**Kick-off: five-finger robot hand, right hand**

Our customer runs humanoids and robot arms in its own warehouses and pays for their repairs. It wants one dexterous hand that picks goods and uses tools made for people. We plan 500 a year for at least three years, at a build cost of €3,000 each.

**Grip**
- Each finger moves on its own. The thumb bends, and sweeps at least 85° between lying beside the palm and facing the fingers.
- Force at the tip: 28 N for each finger, 30 N for the thumb.
- Static loads: 78 N on one fingertip, 147 N hung across the four fingers, 196 N on the thumb's middle segment.
- Every movement runs its full travel in 0.8 s, unloaded.
- A full-force grip comes up to once every 10 s, two shifts a day.
- An emergency stop cuts the supply. The hand must not drop what it holds.
- Contact is sensed on every segment of every digit and on the palm.

**Size and mass**
- At most 240 mm from the wrist face to the fingertips, and 105 mm across the palm without the thumb.
- 790 g, everything included.

**Interfaces**
- The arm ends in a 38 mm spigot, 10 mm long, with a 28 mm bore for cables. Four M3 radial screws hold the hand, 5.2 mm from the wrist face.
- Supply is 24 V, 4 A at most. Control is by RS-485 and Ethernet.
- All drives and electronics sit on the hand's side of the wrist. No cable may show outside.

**Use and repair**
- Dry indoor air; no washing down.
- The customer's technicians must be able to exchange a damaged finger at their own bench with hand tools.

Processes and suppliers are open.

The designer's answer:

## What 28 N at a fingertip asks

I give a finger two bending joints, 40 mm apart, with 51 mm from the second to the tip; the load acts on the tip's pad, 44 mm out. If the outer joint is linked so that a straight finger's outer segment turns 1.93 times as fast as the knuckle, the pad moves as if on an arm of 40 + 1.93 × 44 = 125 mm. The knuckle needs 28 N × 125 mm = 3.5 N m.

The static cases load the structure and the screws:
- 78 N on a fingertip: 78 × 125 / 6.4 mm of crank lever = 1,520 N at the drive.
- 196 N on the stretched thumb's middle segment: 196 × 71 / 7.8 = about 1,790 N, the worst for any drive.
- 147 N hung across four fingers, at the outer ends of their first segments: 37 N × 38 mm / 5.7 mm of lever in the fist = 250 N each.

## Six motors for twelve joints

| Choice | Alternative | Why it loses |
|---|---|---|
| Six drives, other joints linked | A drive at every joint | Six more at about 60 g add 360 g |
| Motor pushes a crank through a screw | Gear motor in the knuckle | A 13 mm gearhead peaks at 0.3 N m; 3.5 is needed |
| Plain lead screw | Ball screw | It runs back under load, so each axis needs a brake |
| Motor beside the screw | Motor behind the screw | Even without the gears, 50 + 32 = 82 mm long; it would end 33 mm above the wrist face, among the boards |

Each finger has one drive. The thumb has two: one sweeps it, one bends it. The same drive serves all six axes, with a longer nose bush for the thumb's bending, so 3,000 a year share one set of fixtures. This is the main answer to the €3,000.

## Fitting four drives abreast

The knuckles stand at a pitch of 21.5 mm. The drive's case is 15.8 mm wide, with motor and screw 12 mm apart, one in front of the other. The motors sink into windows of a 9 mm frame, which ties the knuckles to the drives' rear anchors. The palm comes to 92 mm over its skin.

## Force from a 13 mm motor

The motor is a bought brushless unit with a 17:1 head: 11.75 N mm/A, 0.5 A rated, limited to 1.6 A. Gears of 22 and 26 teeth turn a 4 mm screw of 0.9 mm lead.

- Needed: 3.5 N m / 6.4 mm = 547 N, or 600 N with pin friction.
- Given: 538 N per ampere with the thread at 41% efficiency. That is 269 N rated and 861 N at the limit. On old grease, at 31%, the limit still gives 650 N.
- A full grip takes 600 / 538 = 1.1 A for under a second; then the screw holds. Once in 10 s, that is 1.1 × √0.1 = 0.35 A effective.
- Speed: 19,500 / 17 × 22/26 × 0.9 / 60 = 14.6 mm/s. A finger needs 10.5 mm of stroke: 0.72 s.

The rated current alone gives only 1.6 N m at the knuckle. I accept this because grips are short and holding needs no current. A faster lead would cost force and the screw's self-locking.

The screw's push goes through seven 2.5 mm balls between a ground cup and cone. At 1,790 N I estimate 3,530 MPa of contact stress, against 4,200 allowed. A bought F4-9M, good for 1,130 N, takes the pull. The rear cover is a steel diaphragm with strain gauges, so every drive measures its own force. A strip and a wiper give absolute position.

## A finger that curls by itself

The rod pushes an 8 mm crank behind the knuckle. A crossed bar, anchored in front of the knuckle, curls the outer link about 89° while the knuckle turns 82°. An extension spring loads the pins one way and takes up their play. Both joints turn on hardened 3 mm pins in bronze bushes.

The first link's root is the tight spot: an estimated 480 MPa at 78 N. 7075-T6 yields at 503, which leaves about 5%, too little where a broken finger drops its load. The first links are therefore of titanium Ti-6Al-4V, which yields near 830 MPa, 1.7 times the estimate, but weighs 1.6 times as much and costs more to mill. The other links are of 7075-T6. Die-cast aluminium yields near 150 MPa, so they are milled too.

## A thumb that sweeps and bends

The thumb swings on a yoke between two lugs. A drive across the lower palm turns it through 95°. The bending drive rides in the thumb's first segment; from the palm it would have to push through the swinging joint. Two bars from the yoke turn the middle link's motion into bending at the base, and a short bar bends the end. Disc springs under a nut draw the yoke against its upper bush, and their friction keeps the thumb from rattling in the swing drive's play.

## Pieces, materials, processes

| Pieces | Material | Process | What it asks of the shape |
|---|---|---|---|
| Fingers' first links | Ti-6Al-4V | milled | slots with round corners, few setups |
| Frame, other links, brackets, yoke | 7075-T6 | milled | the same |
| Drive housing, wrist collar | 6061-T6 | milled; turned and milled | bores that are reached from the two ends |
| Screw, gears, force cell | 42CrMo4 | turned, hobbed, milled | a relief behind the screw's thread |
| Push rod, bushes | phosphor bronze | turned | rod and nut in one |
| Thrust cup and cone; thumb and swing pins | 100Cr6; 420 stainless | turned, hardened, ground | round, with stock for grinding |
| Coupling bars, nose cap | 301 stainless | laser | flat; running holes reamed |
| Thumb side plates | 6061-T6 | laser | flat |
| Shells, finger covers and sleeves | PC-ABS | injection moulded | draft, even walls |
| Palm skin, thumb's base pad | NBR | moulded | open back for bonding |
| Finger pads, tips, thumb wrap | silicone | moulded | stretches off its core |

If a simple mould costs €6,000, 1,500 hands spread it to €4 each. Milling a shell would cost far more than that per piece, so the cost aim decides for moulds.

Bought: motors, ball bearings, nose bushes, springs, dowels, screws, sensor arrays, strips, gauges and plugs.

## Seventeen tactile arrays and their cables

There are three arrays in each finger, four in the thumb and one in the palm. One thin lead serves the arrays of each digit. In the fingers it crosses each joint at the pin's end, so bending draws out no length. The thumb's leads lie in a bight behind the swing pin. Two boards stack under the back shell; each drive carries its own. Two M8 plugs sit inside the collar, within the spigot's bore.

## Building it, and changing a finger

Drives are built first, then each finger round its drive. Fingers go into the frame, followed by the thumb, palm shell, collar, boards and back shell.

To change a finger, a technician takes off the back shell, unplugs and lifts out the boards, takes off collar and palm shell, and undoes two M2.5 screws and one M3. All of these are screwed or plugged, but it is a bench job. On the index and middle fingers, a closed liner behind the thumb would lie over the M3 screw. It is fitted before the thumb, and would have to come out past it. So its edge is cut open over both screws, at least 7.4 mm wide for heads of 6.7 mm, and it stays in place. The technician lays the thumb beside the palm before cutting the supply; it then stands 7 mm clear of the index screw's axis, which leaves room for the key. The thumb is harder: its swing pin must be pressed out.

## Check against the brief

| Target | Verdict |
|---|---|
| Length 240 mm | Met: 120.5 + 40 + 51 = 211.5 mm |
| Palm 105 mm | Met: 92 mm |
| Mass 790 g | Missed: about 900 g estimated, 360 g of it drives; about 20 g is what the four titanium links weigh more than aluminium ones. At least 110 g must come off, first at the frame and the collar; how much their loads allow has to be worked out, and the customer asked whether it would accept the rest |
| Fingers move singly; thumb sweep 85° | Met: one drive each; 95° |
| Tip forces 28 and 30 N | To be tested: 861 N at the finger's rod against 600; thumb base about 6.1 N m against 4.2. The motor's figures need its supplier's confirmation |
| 78 N on a fingertip | To be tested: an estimated 480 MPa at the root of the titanium link, which yields near 830 |
| 147 N across the fingers | To be tested: 250 N a drive, far below the fingertip case |
| 196 N on the thumb | To be tested: 1,790 N at the drive |
| Full travel in 0.8 s | To be tested: 0.72 s for a finger, 0.71 s for the sweep, 0.48 s for thumb bending, all at the motor's unloaded speed and without its run-up |
| Grip every 10 s, two shifts | To be tested: the motor's heat, at 0.35 A effective against 0.5 A rated, but 1.48 × √0.1 = 0.47 A on old grease, both without the travel; and wear of screw and bushes |
| Holds without supply | To be tested: a 4.8° lead angle and 41% efficiency lock the screw |
| Contact sensing | Met: 17 arrays, at least one on each of the 11 segments and one on the palm |
| 24 V, 4 A | Met: five digits at full force take 1.1² × 11 / 24 × 5 = 2.8 A; the main board limits the sum. On old grease they would ask 1.48² × 11 / 24 × 5 = 5 A, so the control must then let them press in turn, each held by its screw; this has still to be worked out |
| Wrist and buses | Met in size: a 38 mm socket, 10.5 mm deep for the 10 mm spigot, four M3 screws at 5.2 mm, and plugs within 27.7 mm for the 28 mm bore. The socket's tolerance must still be matched to the spigot's. RS-485 shares the power plug, Ethernet has its own; all drives and boards sit on the hand's side |
| No cable shows outside | Missed at the thumb: its two leads can be seen in the palm's opening, behind the swing pin. A soft cover must hide them; whether it leaves sweep and bending free has to be tried. The model below has neither this cover nor a lighter frame and collar yet; the cover and the mass hold up its release |
| Dry indoor use | Met; the joints are unsealed and must stay away from water and grit |
| Finger exchange | Met with hand tools, after opening both shells. On the index and middle finger, the M3 screw's 6.7 mm head comes out through the liner's opening of at least 7.4 mm, so liner and thumb stay in place |
| €3,000 | Not costed; one common drive, moulded shells and flat laser parts serve it, but bought parts, machining and assembly must be priced before release |

design.py (build123d, millimetres) builds the pieces and their assembly, and ends with product, the parts list, where each made piece names the folder of its shop programs. Its other words: bodies: what moves as one, the first standing still; joins: how the copies of a body hold; joints: a tree, each at 0 in the pose drawn; loops: pins that close a linkage; couples: gears, screws, belts and cables; springs: their two ends; cables: drawn only; order: each copy with the way it comes from, and how far; show: about six seconds of the product at work; stands: false if it is held, hung or bolted down; mounted: what a wall, door or bench holds; hosted: borne by the machine named in part_of; part_of: the larger machine; carries: the load of its use; yearly: how many are made in a year; spec: the ratings, loads, sizes and flows of such a product; drives: what moves each axis; tools: tool points with their payload. Part 1 of 4:

FILE: design.py
"""Five-finger dexterous hand, right, tactile: six linear servos drive twelve joints."""
import functools
import math
from bisect import bisect
from itertools import accumulate

from build123d import *


# Every digit, link and drive is drawn with its pins along X, its length along Z and its back toward +Y.
# Places in a digit's plane are (y, z); places on the palm are (x, z).

# ---- Pins, bushes and threads
PIN = 3  # pivots
BAR_PIN, SPRING_PIN = 2.5, 2  # ends of the coupling bars, and a finger spring's anchor
PLAY = 0.05  # running holes are reamed this much over their pin
TIGHT = 0.02  # a shaft is this much larger than the hole that it is pressed into
SNUG = 0.005  # the same for a bearing on its k5 journal
BUSH_PRESS, SLIP = 0.035, 0.01  # a bush's oversize, and the room round a bearing ring that floats in an H7 seat
DOWEL = 2.5  # locating pins
PIN_FIT, BAR_FIT, DOWEL_FIT = (d - TIGHT for d in (PIN, BAR_PIN, DOWEL))
LEAD_IN = 0.3
BUSH_D, BUSH_L, BAR_BUSH_L = 4, 2, 4  # pressing closes a bush's bore by 0.02, which leaves 0.03 of play on the pin
HUB_R = 3.5
PITCH = {1.6: 0.35, 2: 0.4, 2.5: 0.45, 3: 0.5, 4: 0.9, 8: 1, 10: 0.5}  # 4 is the lead screw, whose lead angle of 4.8 degrees still locks itself
CLEAR = {1.6: 1.8, 2: 2.3, 2.5: 2.7, 3: 3.4}
SUNK_HEAD = 2.24  # ISO 10642 head, in diameters
FILM = 0.3  # thickness of a tactile array
DRAFT, PIN_DRAFT = 1, 0.6
SHUT_OFF, OPENING_DRAFT = 5, 3  # lean of the faces on which a mould's halves shut, and of the sides of an opening along which they do

# ---- Linear drive, from its rear eye
EYE_R, TONGUE, SLOT = 3, 2.9, 3.1
MODULE, PINION_TEETH, WHEEL_TEETH, GEAR_W, GEAR_HUB_D, GEAR_HUB, BACKLASH = 0.5, 22, 26, 2.8, 4, 0.4, 0.04
SHAFT_D, SHAFT_FLAT, BOND_GAP = 3, 1, 0.02  # each gear is bonded along its whole bore to a shaft of this size, whose flat lies this far from the axis
MOTOR_Y = -MODULE * (PINION_TEETH + WHEEL_TEETH) / 2
CASE_W, CASE_BULGE, CASE_WAIST, TIP_ROOM = 14, 15.8, (-8.5, 10), 0.25  # the case bulges round the screw's gear, from a hollow at this y and of this radius
CELL_Z, CASE_Z, PILOT = 4, 6.1, 0.5
DIAPHRAGM, DIAPHRAGM_IN, DIAPHRAGM_OUT = 1.1, 7, 11.4
CELL_SCREWS, CELL_SEAT_D, CELL_SEAT, CELL_THREAD = [(5.8, -6.4), (-6.4, 5.8)], 3.5, 1, 4.5
GEAR_FLOOR, MOTOR_Z, NOSE_Z = 10.1, 12.6, 42.5
BORE, JOURNAL, BALL_D, BALL_W = 8, SHAFT_D, 7, 2  # the ball bearing is an open 683
# A threaded ring carries the ball bearing, backs the thrust bearings and sets their end float
RING_D, RING_L, RING_HOLE, RING_SLOT, RING_THREAD = 10, 2.7, 4.8, (1, 0.7), 3.5
# The thrust bearing for the rod's push is a ground cup and cone with caged balls, which touch 25 degrees off the axis.
# The greatest stated load, 1790 N, gives them 3530 MPa, where ISO 76 allows 4200: they would bear 3000 N
THRUST_BALL, THRUST_BALLS, THRUST_PITCH, THRUST_W, RACE_T, RACE_R, RACE_LEAN = 2.5, 7, 6.8, 4, 1.25, 1.3, 25
THRUST_Z, THRUST_BORE = GEAR_FLOOR + RING_L, RING_D - PITCH[RING_D]
THRUST_SEAT, THRUST_WASHER = (JOURNAL + 0.3, THRUST_BORE - 0.1), (JOURNAL + 0.02, THRUST_BORE - 0.3)  # bore and outside of the standing cup and of the turning cone
CAGE_BORE, CAGE_D, CAGE_T, POCKET_D = JOURNAL + 0.2, 8.4, 1.2, THRUST_BALL + 0.06
PULL_D, PULL_W, PULL_WASHER, PULL_SEAT, SCREW_WAY = 9, 4, 1.2, 1.5, 4.4  # the one for its pull is an F4-9M, rated 1130 N static; the motor stalls at 860
TUBE_FRONT, TUBE_BACK, BOARD_SEAT, BOARD_LAND, BOARD_THREAD = -5.35, 5.4, 6, 1.6, 2.9
NOSE_BUSH_L, LONG_BUSH_L = 4, 8  # the long one ends the thumb's bending stroke at 16 degrees
CAP_T, CAP_HOLE, CAP_SCREWS, CAP_THREAD = 1, 6.4, [(5.3, 3.1), (-5.3, -3.1)], 4.6
MOTOR_D, MOTOR_L, MOTOR_HEAD_L, MOTOR_PILOT, MOTOR_HOLES, MOTOR_HEAD_D, MOTOR_HEAD_ROOM = 13, 32, 11, 5, 4.5, 2.8, 1
SCREW_D, SCREW_END, SCREW_COLLAR_D, SCREW_COLLAR, THREAD_START, SCREW_RELIEF_D, SCREW_RELIEF = 4, 40, 8, 1.5, 23, 2.8, 1.4
COLLAR_Z = THRUST_Z + THRUST_W
PULL_Z = COLLAR_Z + SCREW_COLLAR
WALL_Z = PULL_Z + PULL_W
CLOSED = 54.4  # eye to eye; the nut stops on the housing's wall and on the nose bush
NUT_Z, NUT_L, NUT_D, ROD_D, TONGUE_L, NUT_THREAD = 23.5, 4, BORE - PLAY, 6, 9.5, 17.5
STROKE = NOSE_Z - NOSE_BUSH_L - NUT_Z - NUT_L
GUIDE_X, GUIDE_D, GUIDE_PLAY, GUIDE_RELIEF = 4.4, 3, 0.08, (3.35, 2.33, 1.1)  # the nut's two lugs take the screw's torque
WIPER_D, WIPER_FLOOR, WIPER_WAY, WIPER_WAY_ENDS = 2, 2.5, 4, (25.8, 36.2)
WIPER_Z = NUT_Z + NUT_L / 2
STRIP_W, STRIP_L, STRIP_T, TAB_Z, TAB_PITCH, TAB_ROOM = 5, 16, 0.5, 23.6, 1.27, 0.5
DRIVE_BOARD_Z, DRIVE_BOARD_L, DRIVE_BOARD_T = 27.7, 29.4, 0.8
DRIVE_BOARD_HOLES = [(5.2, -12.6), (-5.2, 12.6)]
LEAD_PADS, GAUGE_PADS, MOTOR_PADS, HALL_PADS, PHASE_PITCH = (-3.5, -13.1), (1.3, -13.5), (-0.5, 13.1), (4.6, 13.5), 1.8  # from the board's middle
ANCHOR_W, ANCHOR_FOOT, ANCHOR_ENDS, SWING_ANCHOR_ENDS, ANCHOR_SCREW = 8, 9, (-6, 2.7), (-4.7, 2.7), -0.9

FINGERS = {"index": (32.25, 120.5, 2, 0, 0), "middle": (10.75, 120.5, 0, 51, 0), "ring": (-10.75, 120.5, -3, 72, 0), "little": (-32.25, 117, -6, 82, 6)}
SHORT = FINGERS["little"][4]
FINGER_RANGE = 82
MIDDLE_JOINT = (-2, 40)
BAR_ROOT = (-5.2, -3.8)
BAR_TIP = (4, -4.5)  # from the middle joint
CRANK, CRANK_ANGLE = 8, -36  # its lever is longer where the finger is straight than in the fist
DRIVE_EYE = (7, -59.4)
CHEEKS, FORK, LINK_W = 7, 7.1, 11.5
LINK_FRONT, LINK_BACK, WEB_Y, WEB_ENDS, FORK_ROOT = -5, 5.2, -4, (16.5, 34.5), 31.5  # the web carries the inner array
ROOT_R, ROOT_Y, CRANK_EYE = 4, -0.9, 3.3  # the first link's hub stands forward of its bush, within the path of the bar's root pin
ROOT_BACK, ROOT_FLANK = 6.8, 5.5  # behind the spring's pin its cheeks, and its flanks beside them, rise into the cover's arch
BRACKET_SEAT, BRACKET_FLOOR, BRACKET_LOBE = -9, -7.2, 2.6
FOOT_W, FOOT_BACK, FOOT_ENDS, FOOT_SCREW_X, FOOT_SCREW_Z, ROD_WAY = 18, 5.5, (-13.9, -8), 6.3, -11.5, 2.7
HEEL_W, HEEL_H, HEEL_Z, HEEL_R = 8.2, 2, -11.9, 1.1  # the foot's heel seats on a shoulder of the frame, which takes the rod's push; the screws' play takes up the scatter
BAR_T, BAR_W, BAR_EYE, BAR_HOLES = 2, 2.6, 2.4, (BAR_PIN + PLAY, BAR_PIN + PLAY)
SPRING_WIRE, SPRING_D, SPRING_ANCHOR, SPRING_BODY, SPRING_HOOK = 0.6, 4.6, (5.2, 0.8), 2.6, 15.6  # its coils begin and end this far from its pins
BAR_X, HOOK_X = -1.35, 1.1  # bar and hook lie side by side in the outer link's slot
SPRING_ROOM, SPRING_FLOOR, SPRING_ROOM_START = 4.9, 0.9, 1.8
COVER_SCREW_X, COVER_SCREW_Y, COVER_SCREW_Z, COVER_THREAD, COVER_RIM, COVER_DISC = 4.1, 8.2, 24, 3.7, -6, 6.7
SEAM = 0.3  # each cover stops this far short of its joint
WEDGE = 38  # the first link's share of the gap that lets the middle joint close; the sleeve takes the rest of 90
PAD_W, PAD_FRONT, PAD_START = 13, -7.3, 9
BAR_RELIEF = (1, 14.5)  # depth and end of the hollow in the pad's back that the bar swings into
TANG_W, TANG_ROOT, TANG_END, TANG_FRONT = 9, 17, 47.5, -3.5  # from the middle joint
LEAD_D, LEAD_X, LANE, LEAD_REBATE = 0.7, 6.15, 6.55, (3.1, 1, 23.5)  # the tactile lead, its lane beside the links, and its way off the tang's face
TIP_SEAM = [(-6, 25), (10, 32.5)]
SLEEVE_SCREW, SLEEVE_SCREW_X, SLEEVE_THREAD = (1.2, 12), 8.05, 5
SLEEVE_NOTCH = 7.2  # in the back of the little finger's sleeve
FINGER_FILM, FINGER_FILM_Z, INNER_FILM_Z, TIP_FILM = (8, 16), 38, sum(WEB_ENDS) / 2, (6, 3)
# Rows of the lofts: z, x0, x1, y0, y1, fullness (front, back), y of the widest line
COVER_ROWS = [(-9, -7.9, 7.9, -8.5, 9.3, (4, 3.2), 0), (0, -8.4, 8.4, -8.5, 9.5, (4, 3.2), 0), (12, -8.8, 8.8, -8.5, 9.6, (4, 3.2), 0),
              (27, -8.9, 8.9, -8.5, 9.5, (4.4, 3.1), 0), (35, -8.3, 8.3, -8.5, 9.1, (5.5, 3), 0), (41, -7.9, 7.9, -8.5, 8.8, (6, 3), 0)]
SLEEVE_ROWS = [(-1, -8.4, 8.4, -5.7, 10.8, (5, 2.9), 1.5), (12, -8.25, 8.25, -5.55, 10.3, (5, 3), 1.5), (24, -8.1, 8.1, -5.4, 9.6, (5, 3.4), 1.5), (34, -7.95, 7.95, -5.25, 8.4, (5, 3.4), 1.5)]
TIP_ROWS = [(24, -8.1, 8.1, -5.4, 9.6, (5, 3.4), 1.5), (32, -8, 8, -5.3, 8.6, (4.6, 3.4), 1.3), (38, -7.9, 7.9, -5.3, 6.6, (4, 3.4), 0.5), (44, -7.7, 7.7, -5.3, 4.2, (3.4, 3.2), -0.6),
            (48, -7.1, 7.1, -5.1, 2.5, (3, 3), -1.3), (50, -5.7, 5.7, -4.4, 1.1, (2.8, 2.8), -1.7), (51, -3.2, 3.2, -3, -0.6, (2.6, 2.6), -1.8)]

# ---- Thumb
SWING_AXIS = (28, -22.5)  # x, y
SWING_POSE, SWING_RANGE = 170, 95
SWING_CRANK, SWING_CRANK_ANGLE = 7.2, 145
SWING_EYE = (-32.3, -13)  # x, y
SWING_PIN, SWING_BUSH_D, SWING_BUSH_L, SWING_FLANGE_D, SWING_FLANGE = 4, 5, 2.3, 7, 0.4  # the pin is pressed into the yoke, and turns in a flanged bush in each lug
SWING_SHIM, SWING_END_PLAY = (SWING_PIN + PLAY, 8, 0.2), 0.1  # DIN 988; one is bonded to each end of the yoke
DOME_D, DOME_H, DOME_R, DOME_THREAD = 5.4, 4.6, 2, 2.7
DOME_FLATS, DOME_FLAT_H = 4.5, 2.8  # for a spanner
STUD_D, STUD_L, STUD_RELIEF_D, STUD_RELIEF = 2.5, 3.4, 1.9, 1.2
DISC_BORE, DISC_D, DISC_T, DISC_FITTED, DISC_SEAT_D, DISC_SHIM = 3.2, 6, 0.3, 0.34, 6.2, (3.05, 6, 0.3)  # each is 0.45 high when free
YOKE_ENDS, YOKE_W, YOKE_HUB, YOKE_BARREL, SWING_Z = (29.7, 44), 14.4, 4.3, 3.5, 36.4
LUG_ENDS, LUG_PLATE_X, LUG_PLATE_T = (26.3, 47.8), (17.5, 36.5), 3
LUG_FACES = (YOKE_ENDS[0] - SWING_SHIM[2] - SWING_END_PLAY - SWING_FLANGE, YOKE_ENDS[1] + SWING_SHIM[2] + SWING_FLANGE)
DISC_Z = LUG_FACES[1] + SWING_BUSH_L  # the upper bush's end, on which the springs' shim turns
LUG_SCREWS = [(x, SWING_Z + dz) for x, dz in ((21.5, -3.5), (32.5, -3.5), (21.5, 3.5), (32.5, 3.5))]
THUMB_BASE = (15.3, 35.3)  # from the swing axis
THUMB_BAR_ROOT = (4.6, 40.6)
THUMB_LEAN, THUMB_RANGE = 45, (-19, 15)
YOKE_FORK, YOKE_FORK_ROOT = 8.7, 11  # room for the base spring
BASE_COIL, END_COIL, SPRING_BITE = (1, 2.6, 7, 1.03), (0.4, 1.9, 5, 0.48), 0.1  # torsion springs: wire, mean radius, coils, pitch
THUMB_MIDDLE = (-11, 57.6)  # this and the next three in the first segment
THUMB_EYE, EYE_BOSS = (7.5, 1.6), 2.8
TIP_BAR_ROOT, THUMB_THROAT = (-5.8, 57.6), (-12.4, 52.3, -1.6)
THUMB_POSTS, POST_R, POST_THREAD, POST_BORE, PLATE_THREAD = [(-6.8, 51), (10.7, 49)], 2.6, 6, (4.1, 4), 5
THUMB_ROD, THUMB_END, PLATE_SCREW = (10.9, -8.4), (13.3, 17.5), (20, 5)  # from the middle joint
END_LEAN, TIP_BAR_TIP = 15, (-3.15, 3.8)
THUMB_W, CHEEK_T, PLATE_T, THUMB_HUB_W, THUMB_SLOT = 22, 2.1, 2, 10, 4.1
THUMB_BAR_X, THUMB_BAR_T, THUMB_BAR_W, THUMB_BAR_HOLES = 7.3, 1.5, 4, (PIN_FIT, PIN + PLAY)
THUMB_HEAD_D, THUMB_HEAD, CENTRE_HOLE = 4.2, 0.7, 1
THUMB_WALL, THUMB_BEVEL, THUMB_PAD_Y, THUMB_PAD_ENDS = 1.7, 0.9, -16.9, (13, 46)
PAD_TAIL_Z, PAD_TAIL_D = 22, 1.8  # way of the leads to the pad's array
BLIND_PIN, BLIND_ROOM = 14, 0.8
THUMB_SHELL_SCREWS, THUMB_SCREW_X = [(-13, 48.3), (16, 39)], 9.8
WRAP_W, WRAP_BACK, WRAP_ROUND = 24.8, 30.7, 0.9
END_SLOT, END_TANG_W, END_TANG = 8.4, 11, [(-1.8, 9), (1, 30.5), (9.8, 30.5), (13, 9)]
RIB_START, RIB_PITCH, RIBS = 12, 2.1, 9
THUMB_FILM, END_FILM_Z, SMALL_FILM, SMALL_FILM_Z = (10, 18), 18.2, (6, 6), 10.5
CARRIER, CARRIER_T = (11, 6), 0.5  # bridges the middle link's slot under its array
# The first segment's rows run across its plane: z, y0, y1, half thickness both ways
THUMB_ROWS = [(z, y0, y1, -t, t, (3.6, 3.6), 0) for z, y0, y1, t in
              [(-2, -15, 15.1, 12.6), (10, -17.5, 18.4, 12.8), (24, -19.5, 20, 12.8), (37, -19.4, 21, 12.8), (50, -18.3, 20.8, 12.8), (60, -17, 19.3, 12.6), (68, -16, 17, 12.3)]]
THUMB_TIP_ROWS = [(z, -t, t, y0, y1, (4, 3), (y0 + y1) / 2) for z, y0, y1, t in
                  [(-4, -6.5, 17.5, 10.3), (10, -5, 16.8, 10), (20, -3.8, 15.4, 9.4), (28, -2.7, 13.9, 8.6), (31.5, -1.4, 12.8, 7.6), (33.7, 1, 11.2, 5.7), (34.7, 3.8, 8.8, 2.8)]]

# ---- Palm
COLLAR_D, COLLAR_H, SOCKET_D, SOCKET_H = 49, 19, 38, 10.5
MOUNT_Z, MOUNT_HOLE, MOUNT_BORE, MOUNT_BORE_DEPTH = 5.2, 3.5, 6, 2.5
COLLAR_SCREWS, COLLAR_HEAD_D, COLLAR_HEAD_ROOM, FOOT_THREAD = (-14.5, -5, 5, 14.5), 6, 3.2, 6
PLUGS, PLUG_D = [(-6, 6.2), (6, 6.2)], 8  # x, y; they stand within a spigot's bore of 28
COLLAR_STEP = (11.4, 12.5)  # y, z: room for the main board's lower plugs and their leads' loops
FRAME_FRONT, FRAME_BACK, FRAME_FOOT = -8, 1, 17
FRAME_Y = (FRAME_FRONT + FRAME_BACK) / 2
FRAME_EDGE = [(-30.3, FRAME_FOOT), (31.5, FRAME_FOOT), (38.4, 28), (41.2, 42), (41.4, 114), (-41.4, 114), (-41.4, 66), (-39.6, 45), (-38.4, 35), (-35.8, 27)]
WINDOW_W, WINDOW_TOP, WINDOW_R = 15.6, -14, 1.6  # for the motors
LAND, LAND_FOOT, LAND_NOTCH = 8.8, -11.5, 12.4  # each knuckle stands on a land that rises through the shells' top
SWING_WINDOW_END = 15.2
PALM_WALL, SKIN_T, SKIN_RIM, BOND = 1.7, 1.5, -0.5, 0.05
NECK_Z, PALM_TOP, BACK_TOP, WEB_TOP = 9, 111.4, 115, 118.4
KNUCKLE_WAY_W, KNUCKLE_WAY_ENDS = 19.2, (-11.6, 8)  # the shells' opening round each knuckle
CUSP_W, CUSP_TOP, SKIN_ROUND = 8, 114.8, 1  # the palm's edge rises between the fingers
NECK_BLEND = [(26, NECK_Z - 1), (30.1, NECK_Z + 0.1, 3), (32.6, NECK_Z + 4)]  # radius, z: the neck rounds off toward the collar
PALM_ROWS = [(7, -29.8, 29.8, -29.8, 29.3, (2, 2), 0), (11, -30.8, 31.2, -30.6, 29.8, (2, 2), 0), (16, -32.7, 34, -30.5, 29.5, (2.15, 2.1), 0),
             (22, -35.8, 38, -30.2, 28.5, (2.55, 2.3), 0), (28, -38.7, 41.4, -29.7, 27.3, (3.2, 2.7), 0), (36, -40.8, 43.2, -28.9, 25.5, (3.6, 3.3), 0),
             (45, -42.2, 44.1, -27.2, 23.3, (3.8, 4), 0), (56, -43.4, 44.5, -22, 21.3, (4.1, 5.4), 0), (64, -44.1, 44.5, -18, 19.7, (4.8, 6.6), 0),
             (73, -44.5, 44.5, -15.9, 18.5, (5.7, 7.8), 0), (85, -44.5, 44.5, -15.7, 18.3, (6, 8), 0), (104, -44.5, 44.5, -15.7, 18.3, (6, 8), 0),
             (110, -44.3, 44.3, -15.1, 18, (6, 7.6), 0), (116, -42.8, 42.8, -13, 16.5, (5.5, 6.5), 0)]
THUMB_WINDOW = [(13.6, 26, 0.8), (52, 26), (52, 72), (38.5, 63.8), (31, 63.8, 2), (30.5, 56, 2.5), (15, 56, 1)]
WINDOW_BEVEL = (35, 43.1, 60, 69)  # x, z: the side wall leans on the inside where the window's top edge runs up to the rim
SKIN_EDGE = [(-50, 25.6), (5, 25.6, 10), (8.6, 62, 14), (25, 70.6, 22), (50, 70.6), (50, 107.7), (-50, 107.7)]
DIMPLE_FIELD = [(-40.5, 100), (-40.5, 56), (-34, 40), (-24, 34.5), (-6, 34.5), (2, 44), (4.5, 63), (21, 73.5), (41, 73.5), (41, 100)]
DIMPLE, DIMPLE_PITCH, DIMPLE_ROW, DIMPLE_TOP, DIMPLE_ROWS, FADED = (2.2, 1.7, 0.8), 3.3, 3, 99, 22, 0.75  # wide, high and deep; smaller at the field's edge
PALM_FILM, PALM_FILM_Y, PALM_FILM_Z = (56, 22), -15.3, 87
FRONT_SCREWS = [(21.2, 101), (0.5, 101), (-19, 48.5), (2, 48.5)]  # from the back, through the frame into inserts, so that the skin stays on its shell
# The back shell's screws: x, z, y of the head's face, length
BACK_SCREWS = [(21, 90, 17.9, 20), (-19.3, 90, 17.9, 20), (28.5, 22, 17.9, 20), (-28, 22, 17.9, 20)]
BACK_RELIEF, BACK_RELIEF_Y, BACK_RELIEF_LEAN = (-36.5, -33, 86, 96), 16.6, 55  # x, z: room for the little drive's capacitors, which rise as the drive tilts at mid-stroke
LINER_T, LINER_SCREW, LINER_WAY = 1.6, (37.5, 52), 7.4  # the last is the width of its openings over two of the drive anchors' screws
LINER_EDGE = [(SWING_WINDOW_END, 26.2), (52, 26.2), (52, 71.7), (38.5, 63.5), (13, 63.5), (13, 45), (SWING_WINDOW_END, 45)]
PALM_TAIL = (5, 77.5)  # way of the array's lead
# The grip's reaction goes to the frame through a thicker panel and ribs, which stand on the rails and rungs between the motors
PANEL_Y, PANEL_ENDS, RIB_T = -13.4, (72, 108), 1.1
PALM_RIBS = [((40, 73), (40.6, 107)), ((20.4, 65), (21.3, 107)), ((1.5, 63), (0.2, 107)), ((-16.5, 46), (-20.9, 107)), ((-35, 52), (-39.6, 104))]
LEAD_HOLES, LEAD_HOLE_D, LEAD_BORE = [(24.5, 52.5), (-34, 47.5), (1.6, 58)], 5, 4  # for the thumb, the swing drive and the palm's array
STANDOFF, STANDOFF_FLATS, STANDOFF_STUD, STANDOFF_THREAD = 6, 4, 3, 3.5
TACTILE_Y, TACTILE_T, MAIN_T = FRAME_BACK + STANDOFF, 1, 1.2
MAIN_Y = TACTILE_Y + TACTILE_T + STANDOFF
BOARD_HALF, BOARD_LOW, BOARD_CORNER, MAIN_TOP, TACTILE_TOP, SIDE_SOCKET = 31, 23.5, 7.5, 58, 53, 38.4
BOARD_HOLES = [(-20.5, 26.5), (20.5, 26.5), (27.5, 47.3), (-27.5, 47.3)]
# The sockets: x and z of the side where the lead leaves, and the way that it faces. The drives' plugs are pressed down into theirs from the back;
# the others go in sideways, with 10 mm or more free before the mouth
UP, DOWN, LEFT, RIGHT = (0, 1), (0, -1), (-1, 0), (1, 0)
TOP_SOCKET, FLEX_SOCKET, EDGE_SOCKET = 56.4, 41, BOARD_HALF - 0.5
MAIN_SOCKETS = {"index": (24.5, TOP_SOCKET, UP), "middle": (8.2, TOP_SOCKET, UP), "ring": (-8.2, TOP_SOCKET, UP), "little": (-24.5, TOP_SOCKET, UP),
                "thumb bend": (EDGE_SOCKET, SIDE_SOCKET, RIGHT), "thumb swing": (-EDGE_SOCKET, SIDE_SOCKET, LEFT),
                "power": (-7.5, BOARD_LOW, DOWN), "ethernet": (4, BOARD_LOW, DOWN), "link": (12.8, BOARD_LOW, DOWN)}
TACTILE_SOCKETS = {**{name: (10.4 * k - 22.6, FLEX_SOCKET, UP) for k, name in enumerate(("little", "ring", "palm", "middle", "index"))},
                   "thumb": (EDGE_SOCKET, SIDE_SOCKET, RIGHT), "link": MAIN_SOCKETS["link"]}
LAMP, LAMP_D, LAMP_L = (0, 47), 2, 6.2


# ---------------------------------------------------------------- plane geometry of the linkages
def turned(p, angle):
    c, s = math.cos(math.radians(angle)), math.sin(math.radians(angle))
    return (p[0] * c - p[1] * s, p[0] * s + p[1] * c)


def plus(p, q):
    return (p[0] + q[0], p[1] + q[1])


def heading(p, q):
    """The turn about X that points Z from p to q."""
    return math.degrees(math.atan2(p[0] - q[0], q[1] - p[1]))


CRANK_PIN = turned((CRANK, 0), CRANK_ANGLE)
FINGER_BAR = math.dist(BAR_ROOT, plus(MIDDLE_JOINT, BAR_TIP))
SWING_TURN = SWING_POSE - 270
SWING_CRANK_PIN = plus(SWING_AXIS, turned((SWING_CRANK, 0), SWING_CRANK_ANGLE))
YOKE_CRANK_PIN = turned((SWING_CRANK, 0), SWING_CRANK_ANGLE - SWING_TURN)
MIDDLE_AT = plus(THUMB_BASE, turned(THUMB_MIDDLE, -THUMB_LEAN))
ROD_AT, END_AT = plus(MIDDLE_AT, THUMB_ROD), plus(MIDDLE_AT, THUMB_END)
EYE_AT, TIP_BAR_AT = (plus(THUMB_BASE, turned(p, -THUMB_LEAN)) for p in (THUMB_EYE, TIP_BAR_ROOT))
TIP_BAR_TO = plus(END_AT, turned(TIP_BAR_TIP, END_LEAN))
THUMB_BAR, TIP_BAR = math.dist(THUMB_BAR_ROOT, ROD_AT), math.dist(TIP_BAR_AT, TIP_BAR_TO)


def curl(bend):
    """The middle joint's angle that the coupling bar gives at this bend of the knuckle."""
    root = turned(BAR_ROOT, -bend)
    reach, arm = math.dist(root, MIDDLE_JOINT), math.hypot(*BAR_TIP)
    opening = math.degrees(math.acos((reach ** 2 + arm ** 2 - FINGER_BAR ** 2) / (2 * reach * arm)))
    return (heading(MIDDLE_JOINT, root) + opening - heading((0, 0), BAR_TIP) + 180) % 360 - 180


def knuckle(name):
    x, z, splay = FINGERS[name][:3]
    return Pos(x, 0, z) * Rot(0, splay, 0)


def on_palm(name, x, z):
    """x and z on the palm of a place given from that finger's knuckle."""
    return plus(FINGERS[name][:2], turned((x, z), -FINGERS[name][2]))


# ---------------------------------------------------------------- sketches and features
X, Y, Z = Vector(1, 0, 0), Vector(0, 1, 0), Vector(0, 0, 1)
UPRIGHT = (Align.CENTER, Align.CENTER, Align.MIN)


def side(x=0):
    return Plane.YZ.offset(x)


def front(y=0):
    return Plane.XZ.offset(-y)


def level(z=0):
    return Plane.XY.offset(z)


def outline(plane, corners):
    """A polygon; a third number rounds that corner."""
    with BuildSketch(plane) as sketch:
        Polygon(*[c[:2] for c in corners], align=None)
        for a, b, *radius in corners:
            if radius and radius[0]:
                fillet(sketch.vertices().sort_by_distance((a, b, 0))[0], radius[0])
    return sketch.sketch


def corners_of(a0, a1, b0, b1):
    return [(a0, b0), (a1, b0), (a1, b1), (a0, b1)]


def oblong(plane, a0, a1, b0, b1, radius=0):
    return outline(plane, [(*p, radius) for p in corners_of(a0, a1, b0, b1)])


def belt(plane, wheels):
    """The outline that runs anticlockwise round circles (a, b, radius); a negative radius is a hollow."""
    runs = []
    for (a0, b0, r0), (a1, b1, r1) in zip(wheels, wheels[1:] + wheels[:1]):
        way = math.degrees(math.atan2(b1 - b0, a1 - a0) + math.asin((r0 - r1) / math.hypot(a1 - a0, b1 - b0)))
        runs.append((plus((a0, b0), turned((0, -r0), way)), plus((a1, b1), turned((0, -r1), way)), turned((1, 0), way)))
    with BuildSketch(plane) as sketch:
        with BuildLine():
            for (start, end, way), (after, _, _) in zip(runs, runs[1:] + runs[:1]):
                Line(start, end)
                if math.dist(end, after) > 1e-6:
                    TangentArc(end, after, tangent=way)
        make_face()
    return sketch.sketch


def across(sketch, width, mode=Mode.ADD):
    extrude(sketch, amount=width / 2, both=True, mode=mode)


def spun(at, along, steps):
    """A round solid through (diameter, distance) steps along an axis."""
    points = [(0, 0, steps[0][1]), *((d / 2, 0, s) for d, s in steps if d), (0, 0, steps[-1][1])]
    points = [p for p, q in zip(points, points[1:] + points[:1]) if p != q]
    return Solid.revolve(Face(Wire.make_polygon(points)), 360, Axis.Z).moved(Plane(at, z_dir=along).location)


def turn(steps, at=(0, 0, 0), along=Z, mode=Mode.ADD):
    add(spun(at, along, steps), mode=mode)


def hole(at, along, d, depth, lead=0, far=0):
    """A hole from its mouth inward, with lead-ins at the mouth and the far end."""
    turn([(d + 2 * lead, 0), (d, lead), (d, depth - far), (d + 2 * far, depth)], at, along, Mode.SUBTRACT)


def pin_hole(at, d, width):
    hole((width / 2, *at), -X, d, width, LEAD_IN, LEAD_IN)


def tapped(at, along, d, depth):
    """A blind tapped hole, drilled two pitches deeper than its thread."""
    core, drilled = d - PITCH[d], depth + 2 * PITCH[d]
    turn([(d, 0), (d, depth), (core, depth), (core, drilled), (0, drilled + 0.18 * core)], at, along, Mode.SUBTRACT)


def sunk_hole(at, along, d, depth, above=0, draft=0):
    """The seat and hole of a countersunk screw whose face lies at this place; a long cored hole widens toward the seat by its draft."""
    head, neck = SUNK_HEAD * d, CLEAR[d] + 2 * depth * math.tan(math.radians(draft))
    return spun(at, along, [(head + 0.04 * above, -above), (head, 0), (neck, (head - neck) / 2), (CLEAR[d], depth)])


# ---------------------------------------------------------------- lofts
def section(z, x0, x1, y0, y1, fullness, mid, half, slope):
    """One outline of a loft; both sides lean in from the widest line by the draft's slope. half: -1 front, 1 back, 0 whole."""
    x, wide, edges, count = (x0 + x1) / 2, (x1 - x0) / 2, [], 20
    for high, power in zip((y0 - mid, y1 - mid), fullness):
        lean, turns = min(slope * abs(high), 0.6 * wide), [k * math.pi / 400 for k in range(401)]
        rise = [abs(math.sin(t)) ** (2 / power) if 0 < k < 400 else 0 for k, t in enumerate(turns)]
        fine = [(x + (wide - lean * r) * math.copysign(abs(math.cos(t)) ** (2 / power), math.cos(t)), mid + high * r) for t, r in zip(turns, rise)]
        run = [0, *accumulate(math.dist(a, b) for a, b in zip(fine, fine[1:]))]
        spots = [(bisect(run, s := run[-1] * k / count) - 1, s) for k in range(1, count)]
        inner = [[a + (b - a) * (s - run[i]) / (run[i + 1] - run[i]) for a, b in zip(fine[i], fine[i + 1])] for i, s in spots]
        ways = [Vector(-lean, way * high, 0).normalized() * (run[-1] / count) for way in (1, -1)]
        edges.append(Edge.make_spline([Vector(*p, z) for p in (fine[0], *inner, fine[-1])], ways, parameters=list(range(count + 1)), scale=False))
    return Wire([edges[half > 0], Edge.make_line((x0, mid, z), (x1, mid, z))] if half else edges)


def even(rows, count):
    """Rows at even steps, on curves that pass through the given ones and never overshoot them."""
    flat = [(*r[:5], *r[5], r[6]) for r in rows]
    steps = [math.hypot(b[0] - a[0], max(abs(v - u) for u, v in zip(a[1:5], b[1:5]))) for a, b in zip(flat, flat[1:])]
    rates = [[(v - u) / h for u, v in zip(a, b)] for a, b, h in zip(flat, flat[1:], steps)]
    slopes = [rates[0], *([2 * p * q / (p + q) if p * q > 0 else 0 for p, q in zip(a, b)] for a, b in zip(rates, rates[1:])), rates[-1]]
    out = []
    for i in range(count):
        s, k = i * sum(steps) / (count - 1), 0
        while k < len(steps) - 1 and s > steps[k]:
            s, k = s - steps[k], k + 1
        t, h = s / steps[k], steps[k]
        r = [(1 + 2 * t) * (1 - t) ** 2 * a + t * (1 - t) ** 2 * h * p + t * t * (3 - 2 * t) * b + t * t * (t - 1) * h * q for a, b, p, q in zip(flat[k], flat[k + 1], slopes[k], slopes[k + 1])]
        out.append((*r[:5], (r[5], r[6]), r[7]))
    return out


def body(rows, wall=0, half=0, draft=1.5, count=12):
    """A smooth solid along Z through the rows, or the same a wall further in (further out, if negative)."""
    rows, sections = even(rows, count), []
    for k, row in enumerate(rows):
        a, b = rows[max(k - 1, 0)], rows[min(k + 1, count - 1)]
        steep = [math.hypot(1, (b[i] - a[i]) / (b[0] - a[0])) for i in range(1, 5)]
        sizes = [v + wall * s * way for v, s, way in zip(row[1:5], steep, (1, -1, 1, -1))]
        sections.append(section(row[0], *sizes, row[5], row[6], half, math.tan(math.radians(draft)) * max(steep[:2])))
    return Solid.make_loft(sections)


def outer_skin(part):
    return part.faces().filter_by(GeomType.BSPLINE).sort_by(SortBy.AREA)[-1]


def drafted(sketch, along, depth, mode=Mode.INTERSECT, taper=DRAFT):
    extrude(sketch, amount=depth, dir=along, taper=taper, mode=mode)


def dimple(at, normal, size):
    """A diamond-shaped dent in a face that looks to the front; its flanks run on a little beyond the face."""
    wide, high, deep = (size * v for v in DIMPLE)
    point = at + Y * deep
    rim = [point + 1.3 * Vector(a, -deep - (normal.X * a + normal.Z * b) / normal.Y, b) for a, b in ((wide / 2, 0), (0, high / 2), (-wide / 2, 0), (0, -high / 2))]
    return Solid(Shell([Face(Wire.make_polygon(corners)) for corners in (rim, *((point, a, b) for a, b in zip(rim, rim[1:] + rim[:1])))]))


# ---------------------------------------------------------------- linear drive
def case_outline(z):
    r, (x, y), (waist, hollow) = CASE_BULGE / 2, CELL_SCREWS[1], CASE_WAIST
    half = [(CASE_W / 2 + hollow, waist, -hollow), (0, 0, r), (-x, y, r + x)]
    return belt(level(z), [(0, MOTOR_Y, CASE_W / 2), *half, (0, 0, r), *((-a, b, c) for a, b, c in reversed(half))])


def tip_d(teeth):
    return MODULE * (teeth + 2)


def gear_room(z, less=0):
    """Two circles, one round each gear, blended at the waist."""
    with BuildSketch(level(z)) as sketch:
        for y, teeth in ((0, WHEEL_TEETH), (MOTOR_Y, PINION_TEETH)):
            with Locations((0, y)):
                Circle(tip_d(teeth) / 2 + TIP_ROOM - less)
        fillet([v for v in sketch.vertices() if abs(v.Y - MOTOR_Y / 2) < 2], 1.2 + less)
    return sketch.sketch


def make_drive_housing():
    half, seat = CASE_W / 2, WALL_Z - PULL_SEAT
    with BuildPart() as housing:
        extrude(case_outline(CASE_Z), amount=MOTOR_Z - CASE_Z)
        extrude(oblong(level(MOTOR_Z), -half, half, TUBE_FRONT, TUBE_BACK), amount=NOSE_Z - MOTOR_Z)
        # two lands hold the board clear of the metal
        for (x, z), end in zip(DRIVE_BOARD_HOLES, (MOTOR_Z, NOSE_Z)):
            edge, inner, free = math.copysign(half, x), x - math.copysign(BOARD_LAND, x), DRIVE_BOARD_Z + z - math.copysign(BOARD_LAND, z)
            extrude(outline(front(TUBE_BACK), [(edge, end), (inner, end), (inner, free, BOARD_LAND), (edge, free)]), amount=BOARD_SEAT - TUBE_BACK, dir=Y)
            tapped((x, BOARD_SEAT, DRIVE_BOARD_Z + z), -Y, 1.6, BOARD_THREAD)
        extrude(gear_room(CASE_Z), amount=GEAR_FLOOR - CASE_Z, mode=Mode.SUBTRACT)
        # from the rear: the ring's thread, the room for both thrust bearings and the screw's collar, and the seat of the one for the pull
        turn([(RING_D, GEAR_FLOOR), (RING_D, GEAR_FLOOR + RING_THREAD), (THRUST_BORE, GEAR_FLOOR + RING_THREAD), (THRUST_BORE, seat), (PULL_D + PLAY, seat + 0.1),
              (PULL_D + PLAY, WALL_Z), (SCREW_WAY, WALL_Z), (SCREW_WAY, NUT_Z)], mode=Mode.SUBTRACT)
        # one bore for the nut and the nose bush, and a guide for each of the nut's lugs
        hole((0, 0, NOSE_Z), -Z, BORE, NOSE_Z - NUT_Z, LEAD_IN)
        for x in (-GUIDE_X, GUIDE_X):
            hole((x, 0, NOSE_Z), -Z, GUIDE_D, NOSE_Z - NUT_Z, LEAD_IN)
        hole((0, MOTOR_Y, MOTOR_Z), -Z, MOTOR_PILOT, MOTOR_Z - GEAR_FLOOR)
        for x in (-MOTOR_HOLES, MOTOR_HOLES):
            turn([(MOTOR_HEAD_D, 0), (MOTOR_HEAD_D, MOTOR_HEAD_ROOM), (CLEAR[1.6], MOTOR_HEAD_ROOM), (CLEAR[1.6], MOTOR_Z - GEAR_FLOOR)], (x, MOTOR_Y, GEAR_FLOOR), mode=Mode.SUBTRACT)
        for x, y in CELL_SCREWS:
            tapped((x, y, CASE_Z), Z, 1.6, CELL_THREAD)
        for x, y in CAP_SCREWS:
            tapped((x, y, NOSE_Z), -Z, 1.6, CAP_THREAD)
        # the wiper runs free in this window, and the strip's tabs stand over a recess at its end
        for start, deep in ((WIPER_WAY_ENDS[0], TUBE_BACK), (TAB_Z + TAB_ROOM, TAB_ROOM)):
            with BuildSketch(front(TUBE_BACK)):
                SlotCenterPoint((0, (start + WIPER_WAY_ENDS[1]) / 2), (0, WIPER_WAY_ENDS[1]), WIPER_WAY)
            extrude(amount=deep, mode=Mode.SUBTRACT)
    return housing.part


RING_STEPS = [(RING_D - 0.6, 0), (RING_D, 0.3), (RING_D, RING_L - 0.3), (RING_D - 0.6, RING_L)]
RING_SEAT = [(BALL_D + SLIP + 2 * LEAD_IN, 0), (BALL_D + SLIP, LEAD_IN), (BALL_D + SLIP, BALL_W + 0.1), (RING_HOLE, BALL_W + 0.1)]  # the ball bearing floats in it


def make_bearing_ring():
    """A key in its slot runs it up until the screw has no end float; it stays there on locking compound."""
    with BuildPart() as ring:
        turn(RING_STEPS)
        turn([*RING_SEAT, (RING_HOLE, RING_L)], mode=Mode.SUBTRACT)
        Box(2 * RING_D, *RING_SLOT, align=UPRIGHT, mode=Mode.SUBTRACT)
    return ring.part


def make_nose_cap():
    """Backs the nose bush, which is the nut's outer stop, and closes the guides."""
    with BuildPart() as cap:
        extrude(oblong(level(), -CASE_W / 2, CASE_W / 2, TUBE_FRONT, -TUBE_FRONT, 0.5), amount=CAP_T)
        for x, y, d in ((0, 0, CAP_HOLE), *((*p, CLEAR[1.6]) for p in CAP_SCREWS)):
            hole((x, y, 0), Z, d, CAP_T)
    return cap.part


def track(way, radius=RACE_R):
    """Radius and height of points on a race's track, from its floor up to its shoulder. way: 1 in the cup, -1 on the cone."""
    r, z = plus((THRUST_PITCH / 2, THRUST_W / 2), turned((0, RACE_R - THRUST_BALL / 2), way * RACE_LEAN))
    span = math.degrees(math.acos((z - RACE_T) / radius))
    return [plus((r, z), turned((0, -radius), way * span * k / 8)) for k in range(9)]


def make_race(bore, d, way):
    """Track up; hardened to 60 HRC, then ground on its back and its track."""
    arc, (low, high) = track(way), (bore / 2, d / 2)[::way]
    with BuildPart() as race:
        with BuildSketch(front()):
            with BuildLine():
                ThreePointArc(arc[0], arc[4], arc[-1])
                Polyline(arc[-1], (high, RACE_T), (high, 0), (low, 0), (low, arc[0][1]), arc[0])
            make_face()
        revolve(axis=Axis.Z)
    return race.part


def make_thrust_seat():
    return make_race(*THRUST_SEAT, 1)


def make_thrust_washer():
    return make_race(*THRUST_WASHER, -1)


def cage_form():
    with BuildPart() as form:
        Cylinder(CAGE_D / 2, CAGE_T)
        with PolarLocations(THRUST_PITCH / 2, THRUST_BALLS):
            Sphere(POCKET_D / 2, mode=Mode.SUBTRACT)
    return form.part


def cage_room():
    return spun((0, 0, 0), Z, [(CAGE_BORE, -CAGE_T), (CAGE_BORE, CAGE_T)])


def make_ball_cage():
    """A star; each ball snaps in between two of its fingers, and then stays in its round pocket."""
    return moulded(cage_form(), cage_room())


def make_force_cell():
    """The drive's rear cover, from toughened bar: the eye stands on a diaphragm that carries the gauges."""
    with BuildPart() as cell:
        extrude(case_outline(CELL_Z), amount=CASE_Z - CELL_Z)
        extrude(gear_room(CASE_Z, PLAY), amount=PILOT)
        with BuildSketch(level(CELL_Z)):
            Circle(DIAPHRAGM_OUT / 2)
            Circle(DIAPHRAGM_IN / 2, mode=Mode.SUBTRACT)
        extrude(amount=CASE_Z + PILOT - DIAPHRAGM - CELL_Z, mode=Mode.SUBTRACT)
        across(belt(side(), [(0, 0, EYE_R), (EYE_R, CELL_Z, 0), (-EYE_R, CELL_Z, 0)]), TONGUE)
        hole((TONGUE / 2, 0, 0), -X, PIN + PLAY, TONGUE)
        for x, y in CELL_SCREWS:
            turn([(CELL_SEAT_D, 0), (CELL_SEAT_D, CELL_SEAT), (CLEAR[1.6], CELL_SEAT), (CLEAR[1.6], CASE_Z - CELL_Z)], (x, y, CELL_Z), mode=Mode.SUBTRACT)
    return cell.part


GEAR_Z = GEAR_FLOOR - GEAR_HUB - GEAR_W
JOURNAL_STEPS = [(JOURNAL - 0.4, GEAR_Z), (JOURNAL + SNUG, GEAR_Z + 0.2), (JOURNAL + SNUG, COLLAR_Z), (SCREW_COLLAR_D, COLLAR_Z)]
SCREW_STEPS = [*JOURNAL_STEPS, (SCREW_COLLAR_D, PULL_Z), (SCREW_D, PULL_Z), (SCREW_D, THREAD_START - SCREW_RELIEF), (SCREW_RELIEF_D, THREAD_START - SCREW_RELIEF), (SCREW_RELIEF_D, THREAD_START),
               (SCREW_D, THREAD_START), (SCREW_D, SCREW_END - 0.6), (SCREW_D - 1.2, SCREW_END)]
NUT_END, LUG_D = NUT_Z - CLOSED, GUIDE_D - GUIDE_PLAY
ROD_STEPS = [(NUT_D, NUT_END), (NUT_D, NUT_END + NUT_L), (ROD_D - PLAY, NUT_END + NUT_L), (ROD_D - PLAY, EYE_R)]


def gear_steps(teeth):
    """The hub of the screw's gear abuts the ball bearing's inner ring."""
    return [(tip_d(teeth), 0), (tip_d(teeth), GEAR_W), (GEAR_HUB_D, GEAR_W), (GEAR_HUB_D, GEAR_W + GEAR_HUB)]


def hexagon(z, across_flats):
    with BuildSketch(level(z)) as sketch:
        RegularPolygon(across_flats / 2, 6, major_radius=False)
    return sketch.sketch


def make_lead_screw():
    with BuildPart() as screw:
        turn(SCREW_STEPS)
        extrude(oblong(level(GEAR_Z), -JOURNAL, JOURNAL, SHAFT_FLAT, JOURNAL), amount=GEAR_FLOOR - GEAR_Z, mode=Mode.SUBTRACT)
    return screw.part


def make_push_rod():
    """Nut, rod and eye in one, from the eye."""
    x, y, radius = GUIDE_RELIEF
    with BuildPart() as rod:
        turn(ROD_STEPS)
        for way in (-1, 1):
            extrude(oblong(side(way * TONGUE / 2), -ROD_D, ROD_D, -TONGUE_L, EYE_R), amount=way * ROD_D, mode=Mode.SUBTRACT)
        across(belt(side(), [(0, 0, EYE_R - 0.1), (-BORE, NUT_END, 0), (BORE, NUT_END, 0)]), 2 * BORE, Mode.INTERSECT)
        with BuildSketch(level(NUT_END)):
            with GridLocations(2 * GUIDE_X, 0, 2, 1):
                Circle(LUG_D / 2)
        extrude(amount=NUT_L)
        with BuildSketch(level(NUT_END)):  # the cutter's room beside the lugs
            with GridLocations(2 * x, 2 * y, 2, 2):
                Circle(radius)
        extrude(amount=NUT_L, mode=Mode.SUBTRACT)
        hole((TONGUE / 2, 0, 0), -X, PIN + PLAY, TONGUE)
        tapped((0, 0, NUT_END), Z, SCREW_D, NUT_THREAD)
        hole((0, BORE / 2, WIPER_Z - CLOSED), -Y, WIPER_D + PLAY, BORE / 2 - WIPER_FLOOR)
    return rod.part


def flatted(z, grown=0):
    """The section of a gear's shaft."""
    with BuildSketch(level(z)) as sketch:
        Circle(SHAFT_D / 2 + grown)
        with Locations((0, SHAFT_FLAT + grown + SHAFT_D / 2)):
            Rectangle(2 * SHAFT_D, SHAFT_D, mode=Mode.SUBTRACT)
    return sketch.sketch

def make_gear(teeth):
    """From toughened bar, and greased: the flanks see 450 MPa at the rated torque and 810 at the peak. It slides onto its shaft's flat, so that no pressing
    loads the bearings; the bond alone bears the peak, at 7 MPa."""
    pitch_r, pressure = MODULE * teeth / 2, math.radians(20)
    base_r, tip_r, root_r = pitch_r * math.cos(pressure), pitch_r + MODULE, pitch_r - 1.2 * MODULE

    def flank(r, way, tooth):
        angle = math.acos(min(base_r / r, 1))
        half = (math.pi * MODULE / 2 - BACKLASH) / (2 * pitch_r) + math.tan(pressure) - pressure - math.tan(angle) + angle
        return turned((r, 0), way * math.degrees(half) + 360 * tooth / teeth)

    with BuildPart() as gear:
        with BuildSketch():
            with BuildLine():
                for k in range(teeth):
                    for way in (-1, 1):
                        Line(flank(root_r, way, k), flank(base_r, way, k))
                        ThreePointArc(*(flank(r, way, k) for r in (base_r, pitch_r + 0.1, tip_r)))
                    RadiusArc(flank(tip_r, -1, k), flank(tip_r, 1, k), -tip_r)
                    RadiusArc(flank(root_r, 1, k), flank(root_r, -1, k + 1), -root_r)
            make_face()
        extrude(amount=GEAR_W)
        turn(gear_steps(teeth)[2:])
        extrude(flatted(0, BOND_GAP), amount=GEAR_W + GEAR_HUB, mode=Mode.SUBTRACT)
    return gear.part


def make_screw_gear():
    return make_gear(WHEEL_TEETH)


def make_motor_pinion():
    return make_gear(PINION_TEETH)


def make_drive_board():
    """Lies in its own XY; its Y runs toward the drive's rear eye."""
    with BuildPart() as board:
        extrude(oblong(level(), -CASE_W / 2, CASE_W / 2, -DRIVE_BOARD_L / 2, DRIVE_BOARD_L / 2), amount=DRIVE_BOARD_T)
        for x, z in DRIVE_BOARD_HOLES:
            hole((x, -z, 0), Z, CLEAR[1.6], DRIVE_BOARD_T)
    return board.part


def make_drive_anchor(ends=ANCHOR_ENDS):
    """Its heel takes the rod's push, which would tip it off its screw."""
    low, high = ends
    with BuildPart() as anchor:
        across(belt(side(), [(0, 0, HUB_R), (-4.5, high, 0), (-ANCHOR_FOOT, high, 0), (-ANCHOR_FOOT, low, 0), (-4.5, low, 0)]), ANCHOR_W)
        extrude(oblong(front(-ANCHOR_FOOT), -ANCHOR_W / 2, ANCHOR_W / 2, low, high + 5, WINDOW_R + 0.1), amount=-2 * ANCHOR_FOOT, mode=Mode.INTERSECT)
        across(oblong(side(), -EYE_R - 0.3, 5, -6, 6), SLOT, Mode.SUBTRACT)
        pin_hole((0, 0), PIN_FIT, ANCHOR_W)
        hole((0, -ANCHOR_FOOT, ANCHOR_SCREW), Y, 3, ANCHOR_FOOT - EYE_R - 0.3)
    return anchor.part


def make_swing_anchor():
    return make_drive_anchor(SWING_ANCHOR_ENDS)


def bush_steps(d, length):
    return [(d + BUSH_PRESS, 0), (d + BUSH_PRESS, length - 0.25), (d - 0.2, length)]


def make_joint_bush(length=BUSH_L):
    with BuildPart() as bush:
        turn(bush_steps(BUSH_D, length))
        hole((0, 0, 0), Z, PIN + PLAY, length)
    return bush.part


def make_bar_bush():
    return make_joint_bush(BAR_BUSH_L)


# ---------------------------------------------------------------- fingers
def narrow(corners, width, full):
    """Takes both sides down to this width within the outline."""
    for way in (-1, 1):
        extrude(outline(side(way * width / 2), corners), amount=way * full, mode=Mode.SUBTRACT)


def slot(width, z0, z1, y0=-20, y1=20, corner=1.6):
    """A slot in the digit's plane, cut from the front or the back."""
    extrude(oblong(front(y0), -width / 2, width / 2, z0, z1, min(width / 2 - 0.02, corner)), amount=y0 - y1, mode=Mode.SUBTRACT)  # round corners


def make_knuckle_bracket():
    low, high = FOOT_ENDS
    ear, nose = HUB_R + 0.1, BAR_ROOT[0] - BRACKET_LOBE
    with BuildPart() as bracket:
        across(belt(side(), [(0, 0, ear), (*BAR_ROOT, BRACKET_LOBE), (nose, BRACKET_SEAT, 0), (ear, BRACKET_SEAT, 0)]), LINK_W)
        across(oblong(side(), FRAME_BACK, FOOT_BACK, low, high), FOOT_W)  # foot
        across(outline(side(), [(-10, BRACKET_FLOOR), (ROD_WAY, BRACKET_FLOOR), (ROD_WAY, low), (10, low), (10, 5), (-10, 5)]), FORK, Mode.SUBTRACT)
        pin_hole((0, 0), PIN_FIT, LINK_W)
        pin_hole(BAR_ROOT, BAR_FIT, LINK_W)
        for x in (-FOOT_SCREW_X, FOOT_SCREW_X):
            hole((x, FOOT_BACK, FOOT_SCREW_Z), -Y, CLEAR[2.5], FOOT_BACK - FRAME_BACK)
        extrude(outline(front(FRAME_BACK), [(-HEEL_W / 2, low), (HEEL_W / 2, low), (HEEL_W / 2, HEEL_Z, HEEL_R + 0.1), (-HEEL_W / 2, HEEL_Z, HEEL_R + 0.1)]), amount=HEEL_H)
        chamfer([e for e in bracket.edges().filter_by_position(Axis.Y, FRAME_BACK - HEEL_H, FRAME_BACK - HEEL_H) if low + 0.1 < (e @ 0.5).Z < HEEL_Z + 0.1], LEAD_IN)
    return bracket.part


def make_first_link():
    """The hollow before the hub meets the bar's root pin just past the fist."""
    end = MIDDLE_JOINT[1] - SEAM
    with BuildPart() as link:
        across(belt(side(), [(ROOT_Y, 0, ROOT_R), (*CRANK_PIN, CRANK_EYE), (ROOT_BACK + 3, 1.2, -3), (ROOT_BACK - 3, 4.5, 3), (LINK_BACK + 6, 13, -6), (LINK_BACK - 1, end - 1, 1),
                             (MIDDLE_JOINT[0] + HUB_R + 2.1, end + 2.1, -2.1), (*MIDDLE_JOINT, HUB_R - 0.5), (LINK_FRONT + 1, PAD_START + 0.5, 1), (LINK_FRONT - 1.4, 5, -3.3)]), LINK_W)
        narrow([(-10, -12), (12, -12), (12, 16), (ROOT_FLANK, 16), (ROOT_FLANK, 3), (-10, 10.7)], CHEEKS, LINK_W)
        slot(SLOT, -15, WEB_ENDS[0])
        slot(SLOT, 0, 50, y0=WEB_Y)
        slot(SPRING_ROOM, SPRING_ROOM_START, 50, y0=SPRING_FLOOR, corner=1.3)
        slot(FORK, FORK_ROOT, 50, y0=WEB_Y)
        slot(FORK, WEB_ENDS[1], 50)
        pin_hole((0, 0), BUSH_D, CHEEKS)
        pin_hole(CRANK_PIN, PIN_FIT, CHEEKS)
        pin_hole(SPRING_ANCHOR, SPRING_PIN + BOND_GAP, CHEEKS)
        pin_hole(MIDDLE_JOINT, PIN_FIT, LINK_W)
        for x in (-COVER_SCREW_X, COVER_SCREW_X):
            tapped((x, LINK_BACK, COVER_SCREW_Z), -Y, 2, COVER_THREAD)
    return link.part


def tang(short=0, grown=0):
    """Side of the outer link beyond its shoulder; grown, it is the fingertip's pocket."""
    return [(6.7 + grown, 4.2), (4.2 + grown, 30 - short), (-0.1 + grown, TANG_END - short + 7 * grown), (TANG_FRONT - 7 * grown, TANG_END - short + 7 * grown)]


def make_outer_link(short=0):
    with BuildPart() as link:
        across(belt(side(), [(0, 0, HUB_R), (*BAR_TIP, BRACKET_LOBE), *((*p, 0) for p in tang(short))]), LINK_W)
        narrow(corners_of(-10, 10, -10, 4.2), CHEEKS, LINK_W)
        narrow(corners_of(-10, 10, TANG_ROOT, 60), TANG_W, LINK_W)
        slot(SLOT, -15, 4.6)
        pin_hole((0, 0), BUSH_D, CHEEKS)
        pin_hole(BAR_TIP, BAR_FIT, CHEEKS)
        tapped((-LINK_W / 2, *SLEEVE_SCREW), X, 2, SLEEVE_THREAD)
        x, deep, z = LEAD_REBATE
        extrude(oblong(front(TANG_FRONT + deep), x, LINK_W, z - short, FINGER_FILM_Z - FINGER_FILM[1] / 2 + 0.8 - short, 1.3), amount=2 * deep, mode=Mode.SUBTRACT)
    return link.part


def make_little_outer_link():
    return make_outer_link(SHORT)


def make_bar(length, thick, wide, holes):
    """A flat coupling bar, lying in XY from its root along Y."""
    with BuildPart() as bar:
        with BuildSketch() as sketch:
            with Locations((0, length / 2)):
                Rectangle(wide, length)
            for y, d in zip((0, length), holes):
                with Locations((0, y)):
                    Circle(BAR_EYE if d < PIN_FIT else EYE_R)
            fillet([v for v in sketch.vertices() if abs(abs(v.X) - wide / 2) < 0.01], 2)
        extrude(amount=thick)
        for y, d in zip((0, length), holes):
            hole((0, y, 0), Z, d, thick)
    return bar.part


def make_finger_bar():
    return make_bar(FINGER_BAR, BAR_T, BAR_W, BAR_HOLES)


def arch(z, flank, roof):
    """The room in a finger's cover: both flanks run up through these points, and an arched roof joins them."""
    with BuildSketch(level(z)) as sketch:
        with BuildLine():
            Polyline(*((-x, y) for x, y in reversed(flank)), *flank)
            ThreePointArc(flank[-1], (0, roof), (-flank[-1][0], flank[-1][1]))
        make_face()
    return sketch.sketch


def wedge_z(y):
    """Where the first link's cover and pad end, in front of the middle joint."""
    return MIDDLE_JOINT[1] - SEAM - (MIDDLE_JOINT[0] - y) * math.tan(math.radians(WEDGE))


def finger_cover_form():
    end = MIDDLE_JOINT[1] - SEAM
    with BuildPart() as form:
        add(body(COVER_ROWS))
        across(belt(side(), [(-1, 0, COVER_DISC), (11, 8, 0), (11, end - 11 * math.tan(math.radians(OPENING_DRAFT)), 0), (0, end, 0), (MIDDLE_JOINT[0], end, 0), (-9, wedge_z(-9), 0), (-9, 6, 0)]), 30, Mode.INTERSECT)
        split(bisect_by=front(COVER_RIM), keep=Keep.BOTTOM)
        add([sunk_hole((x, COVER_SCREW_Y, COVER_SCREW_Z), -Y, 2, COVER_SCREW_Y - LINK_BACK, 2) for x in (-COVER_SCREW_X, COVER_SCREW_X)], mode=Mode.SUBTRACT)
    return form.part


def finger_cover_room():
    with BuildPart() as room:
        loft([arch(z, [(LANE + 0.15, -10), (LANE, 3.4), (half, LINK_BACK + 0.1)], 7.7) for z, half in ((-20, LANE - 0.05), (10, LANE - 0.05), (32, 6), (60, 6))], ruled=True)
        for x in (-COVER_SCREW_X, COVER_SCREW_X):
            turn([(4.4, 0), (4.6, 4)], (x, LINK_BACK, COVER_SCREW_Z), Y, Mode.SUBTRACT)
        extrude(arch(COVER_SCREW_Z - 3, [(SPRING_ROOM / 2, 0), (SPRING_ROOM / 2 - 0.1, LINK_BACK + 0.3)], 7.4), amount=6, dir=Z)  # the spring passes between the bosses
    return room.part


def moulded(form, room):
    with BuildPart() as piece:
        add(form)
        add(room, mode=Mode.SUBTRACT)
    return piece.part


def make_finger_cover():
    return moulded(finger_cover_form(), finger_cover_room())


def film_room(plane, size, middle):
    return oblong(plane, -size[0] / 2 - 0.2, size[0] / 2 + 0.2, middle - size[1] / 2 - 0.2, middle + size[1] / 2 + 0.2)
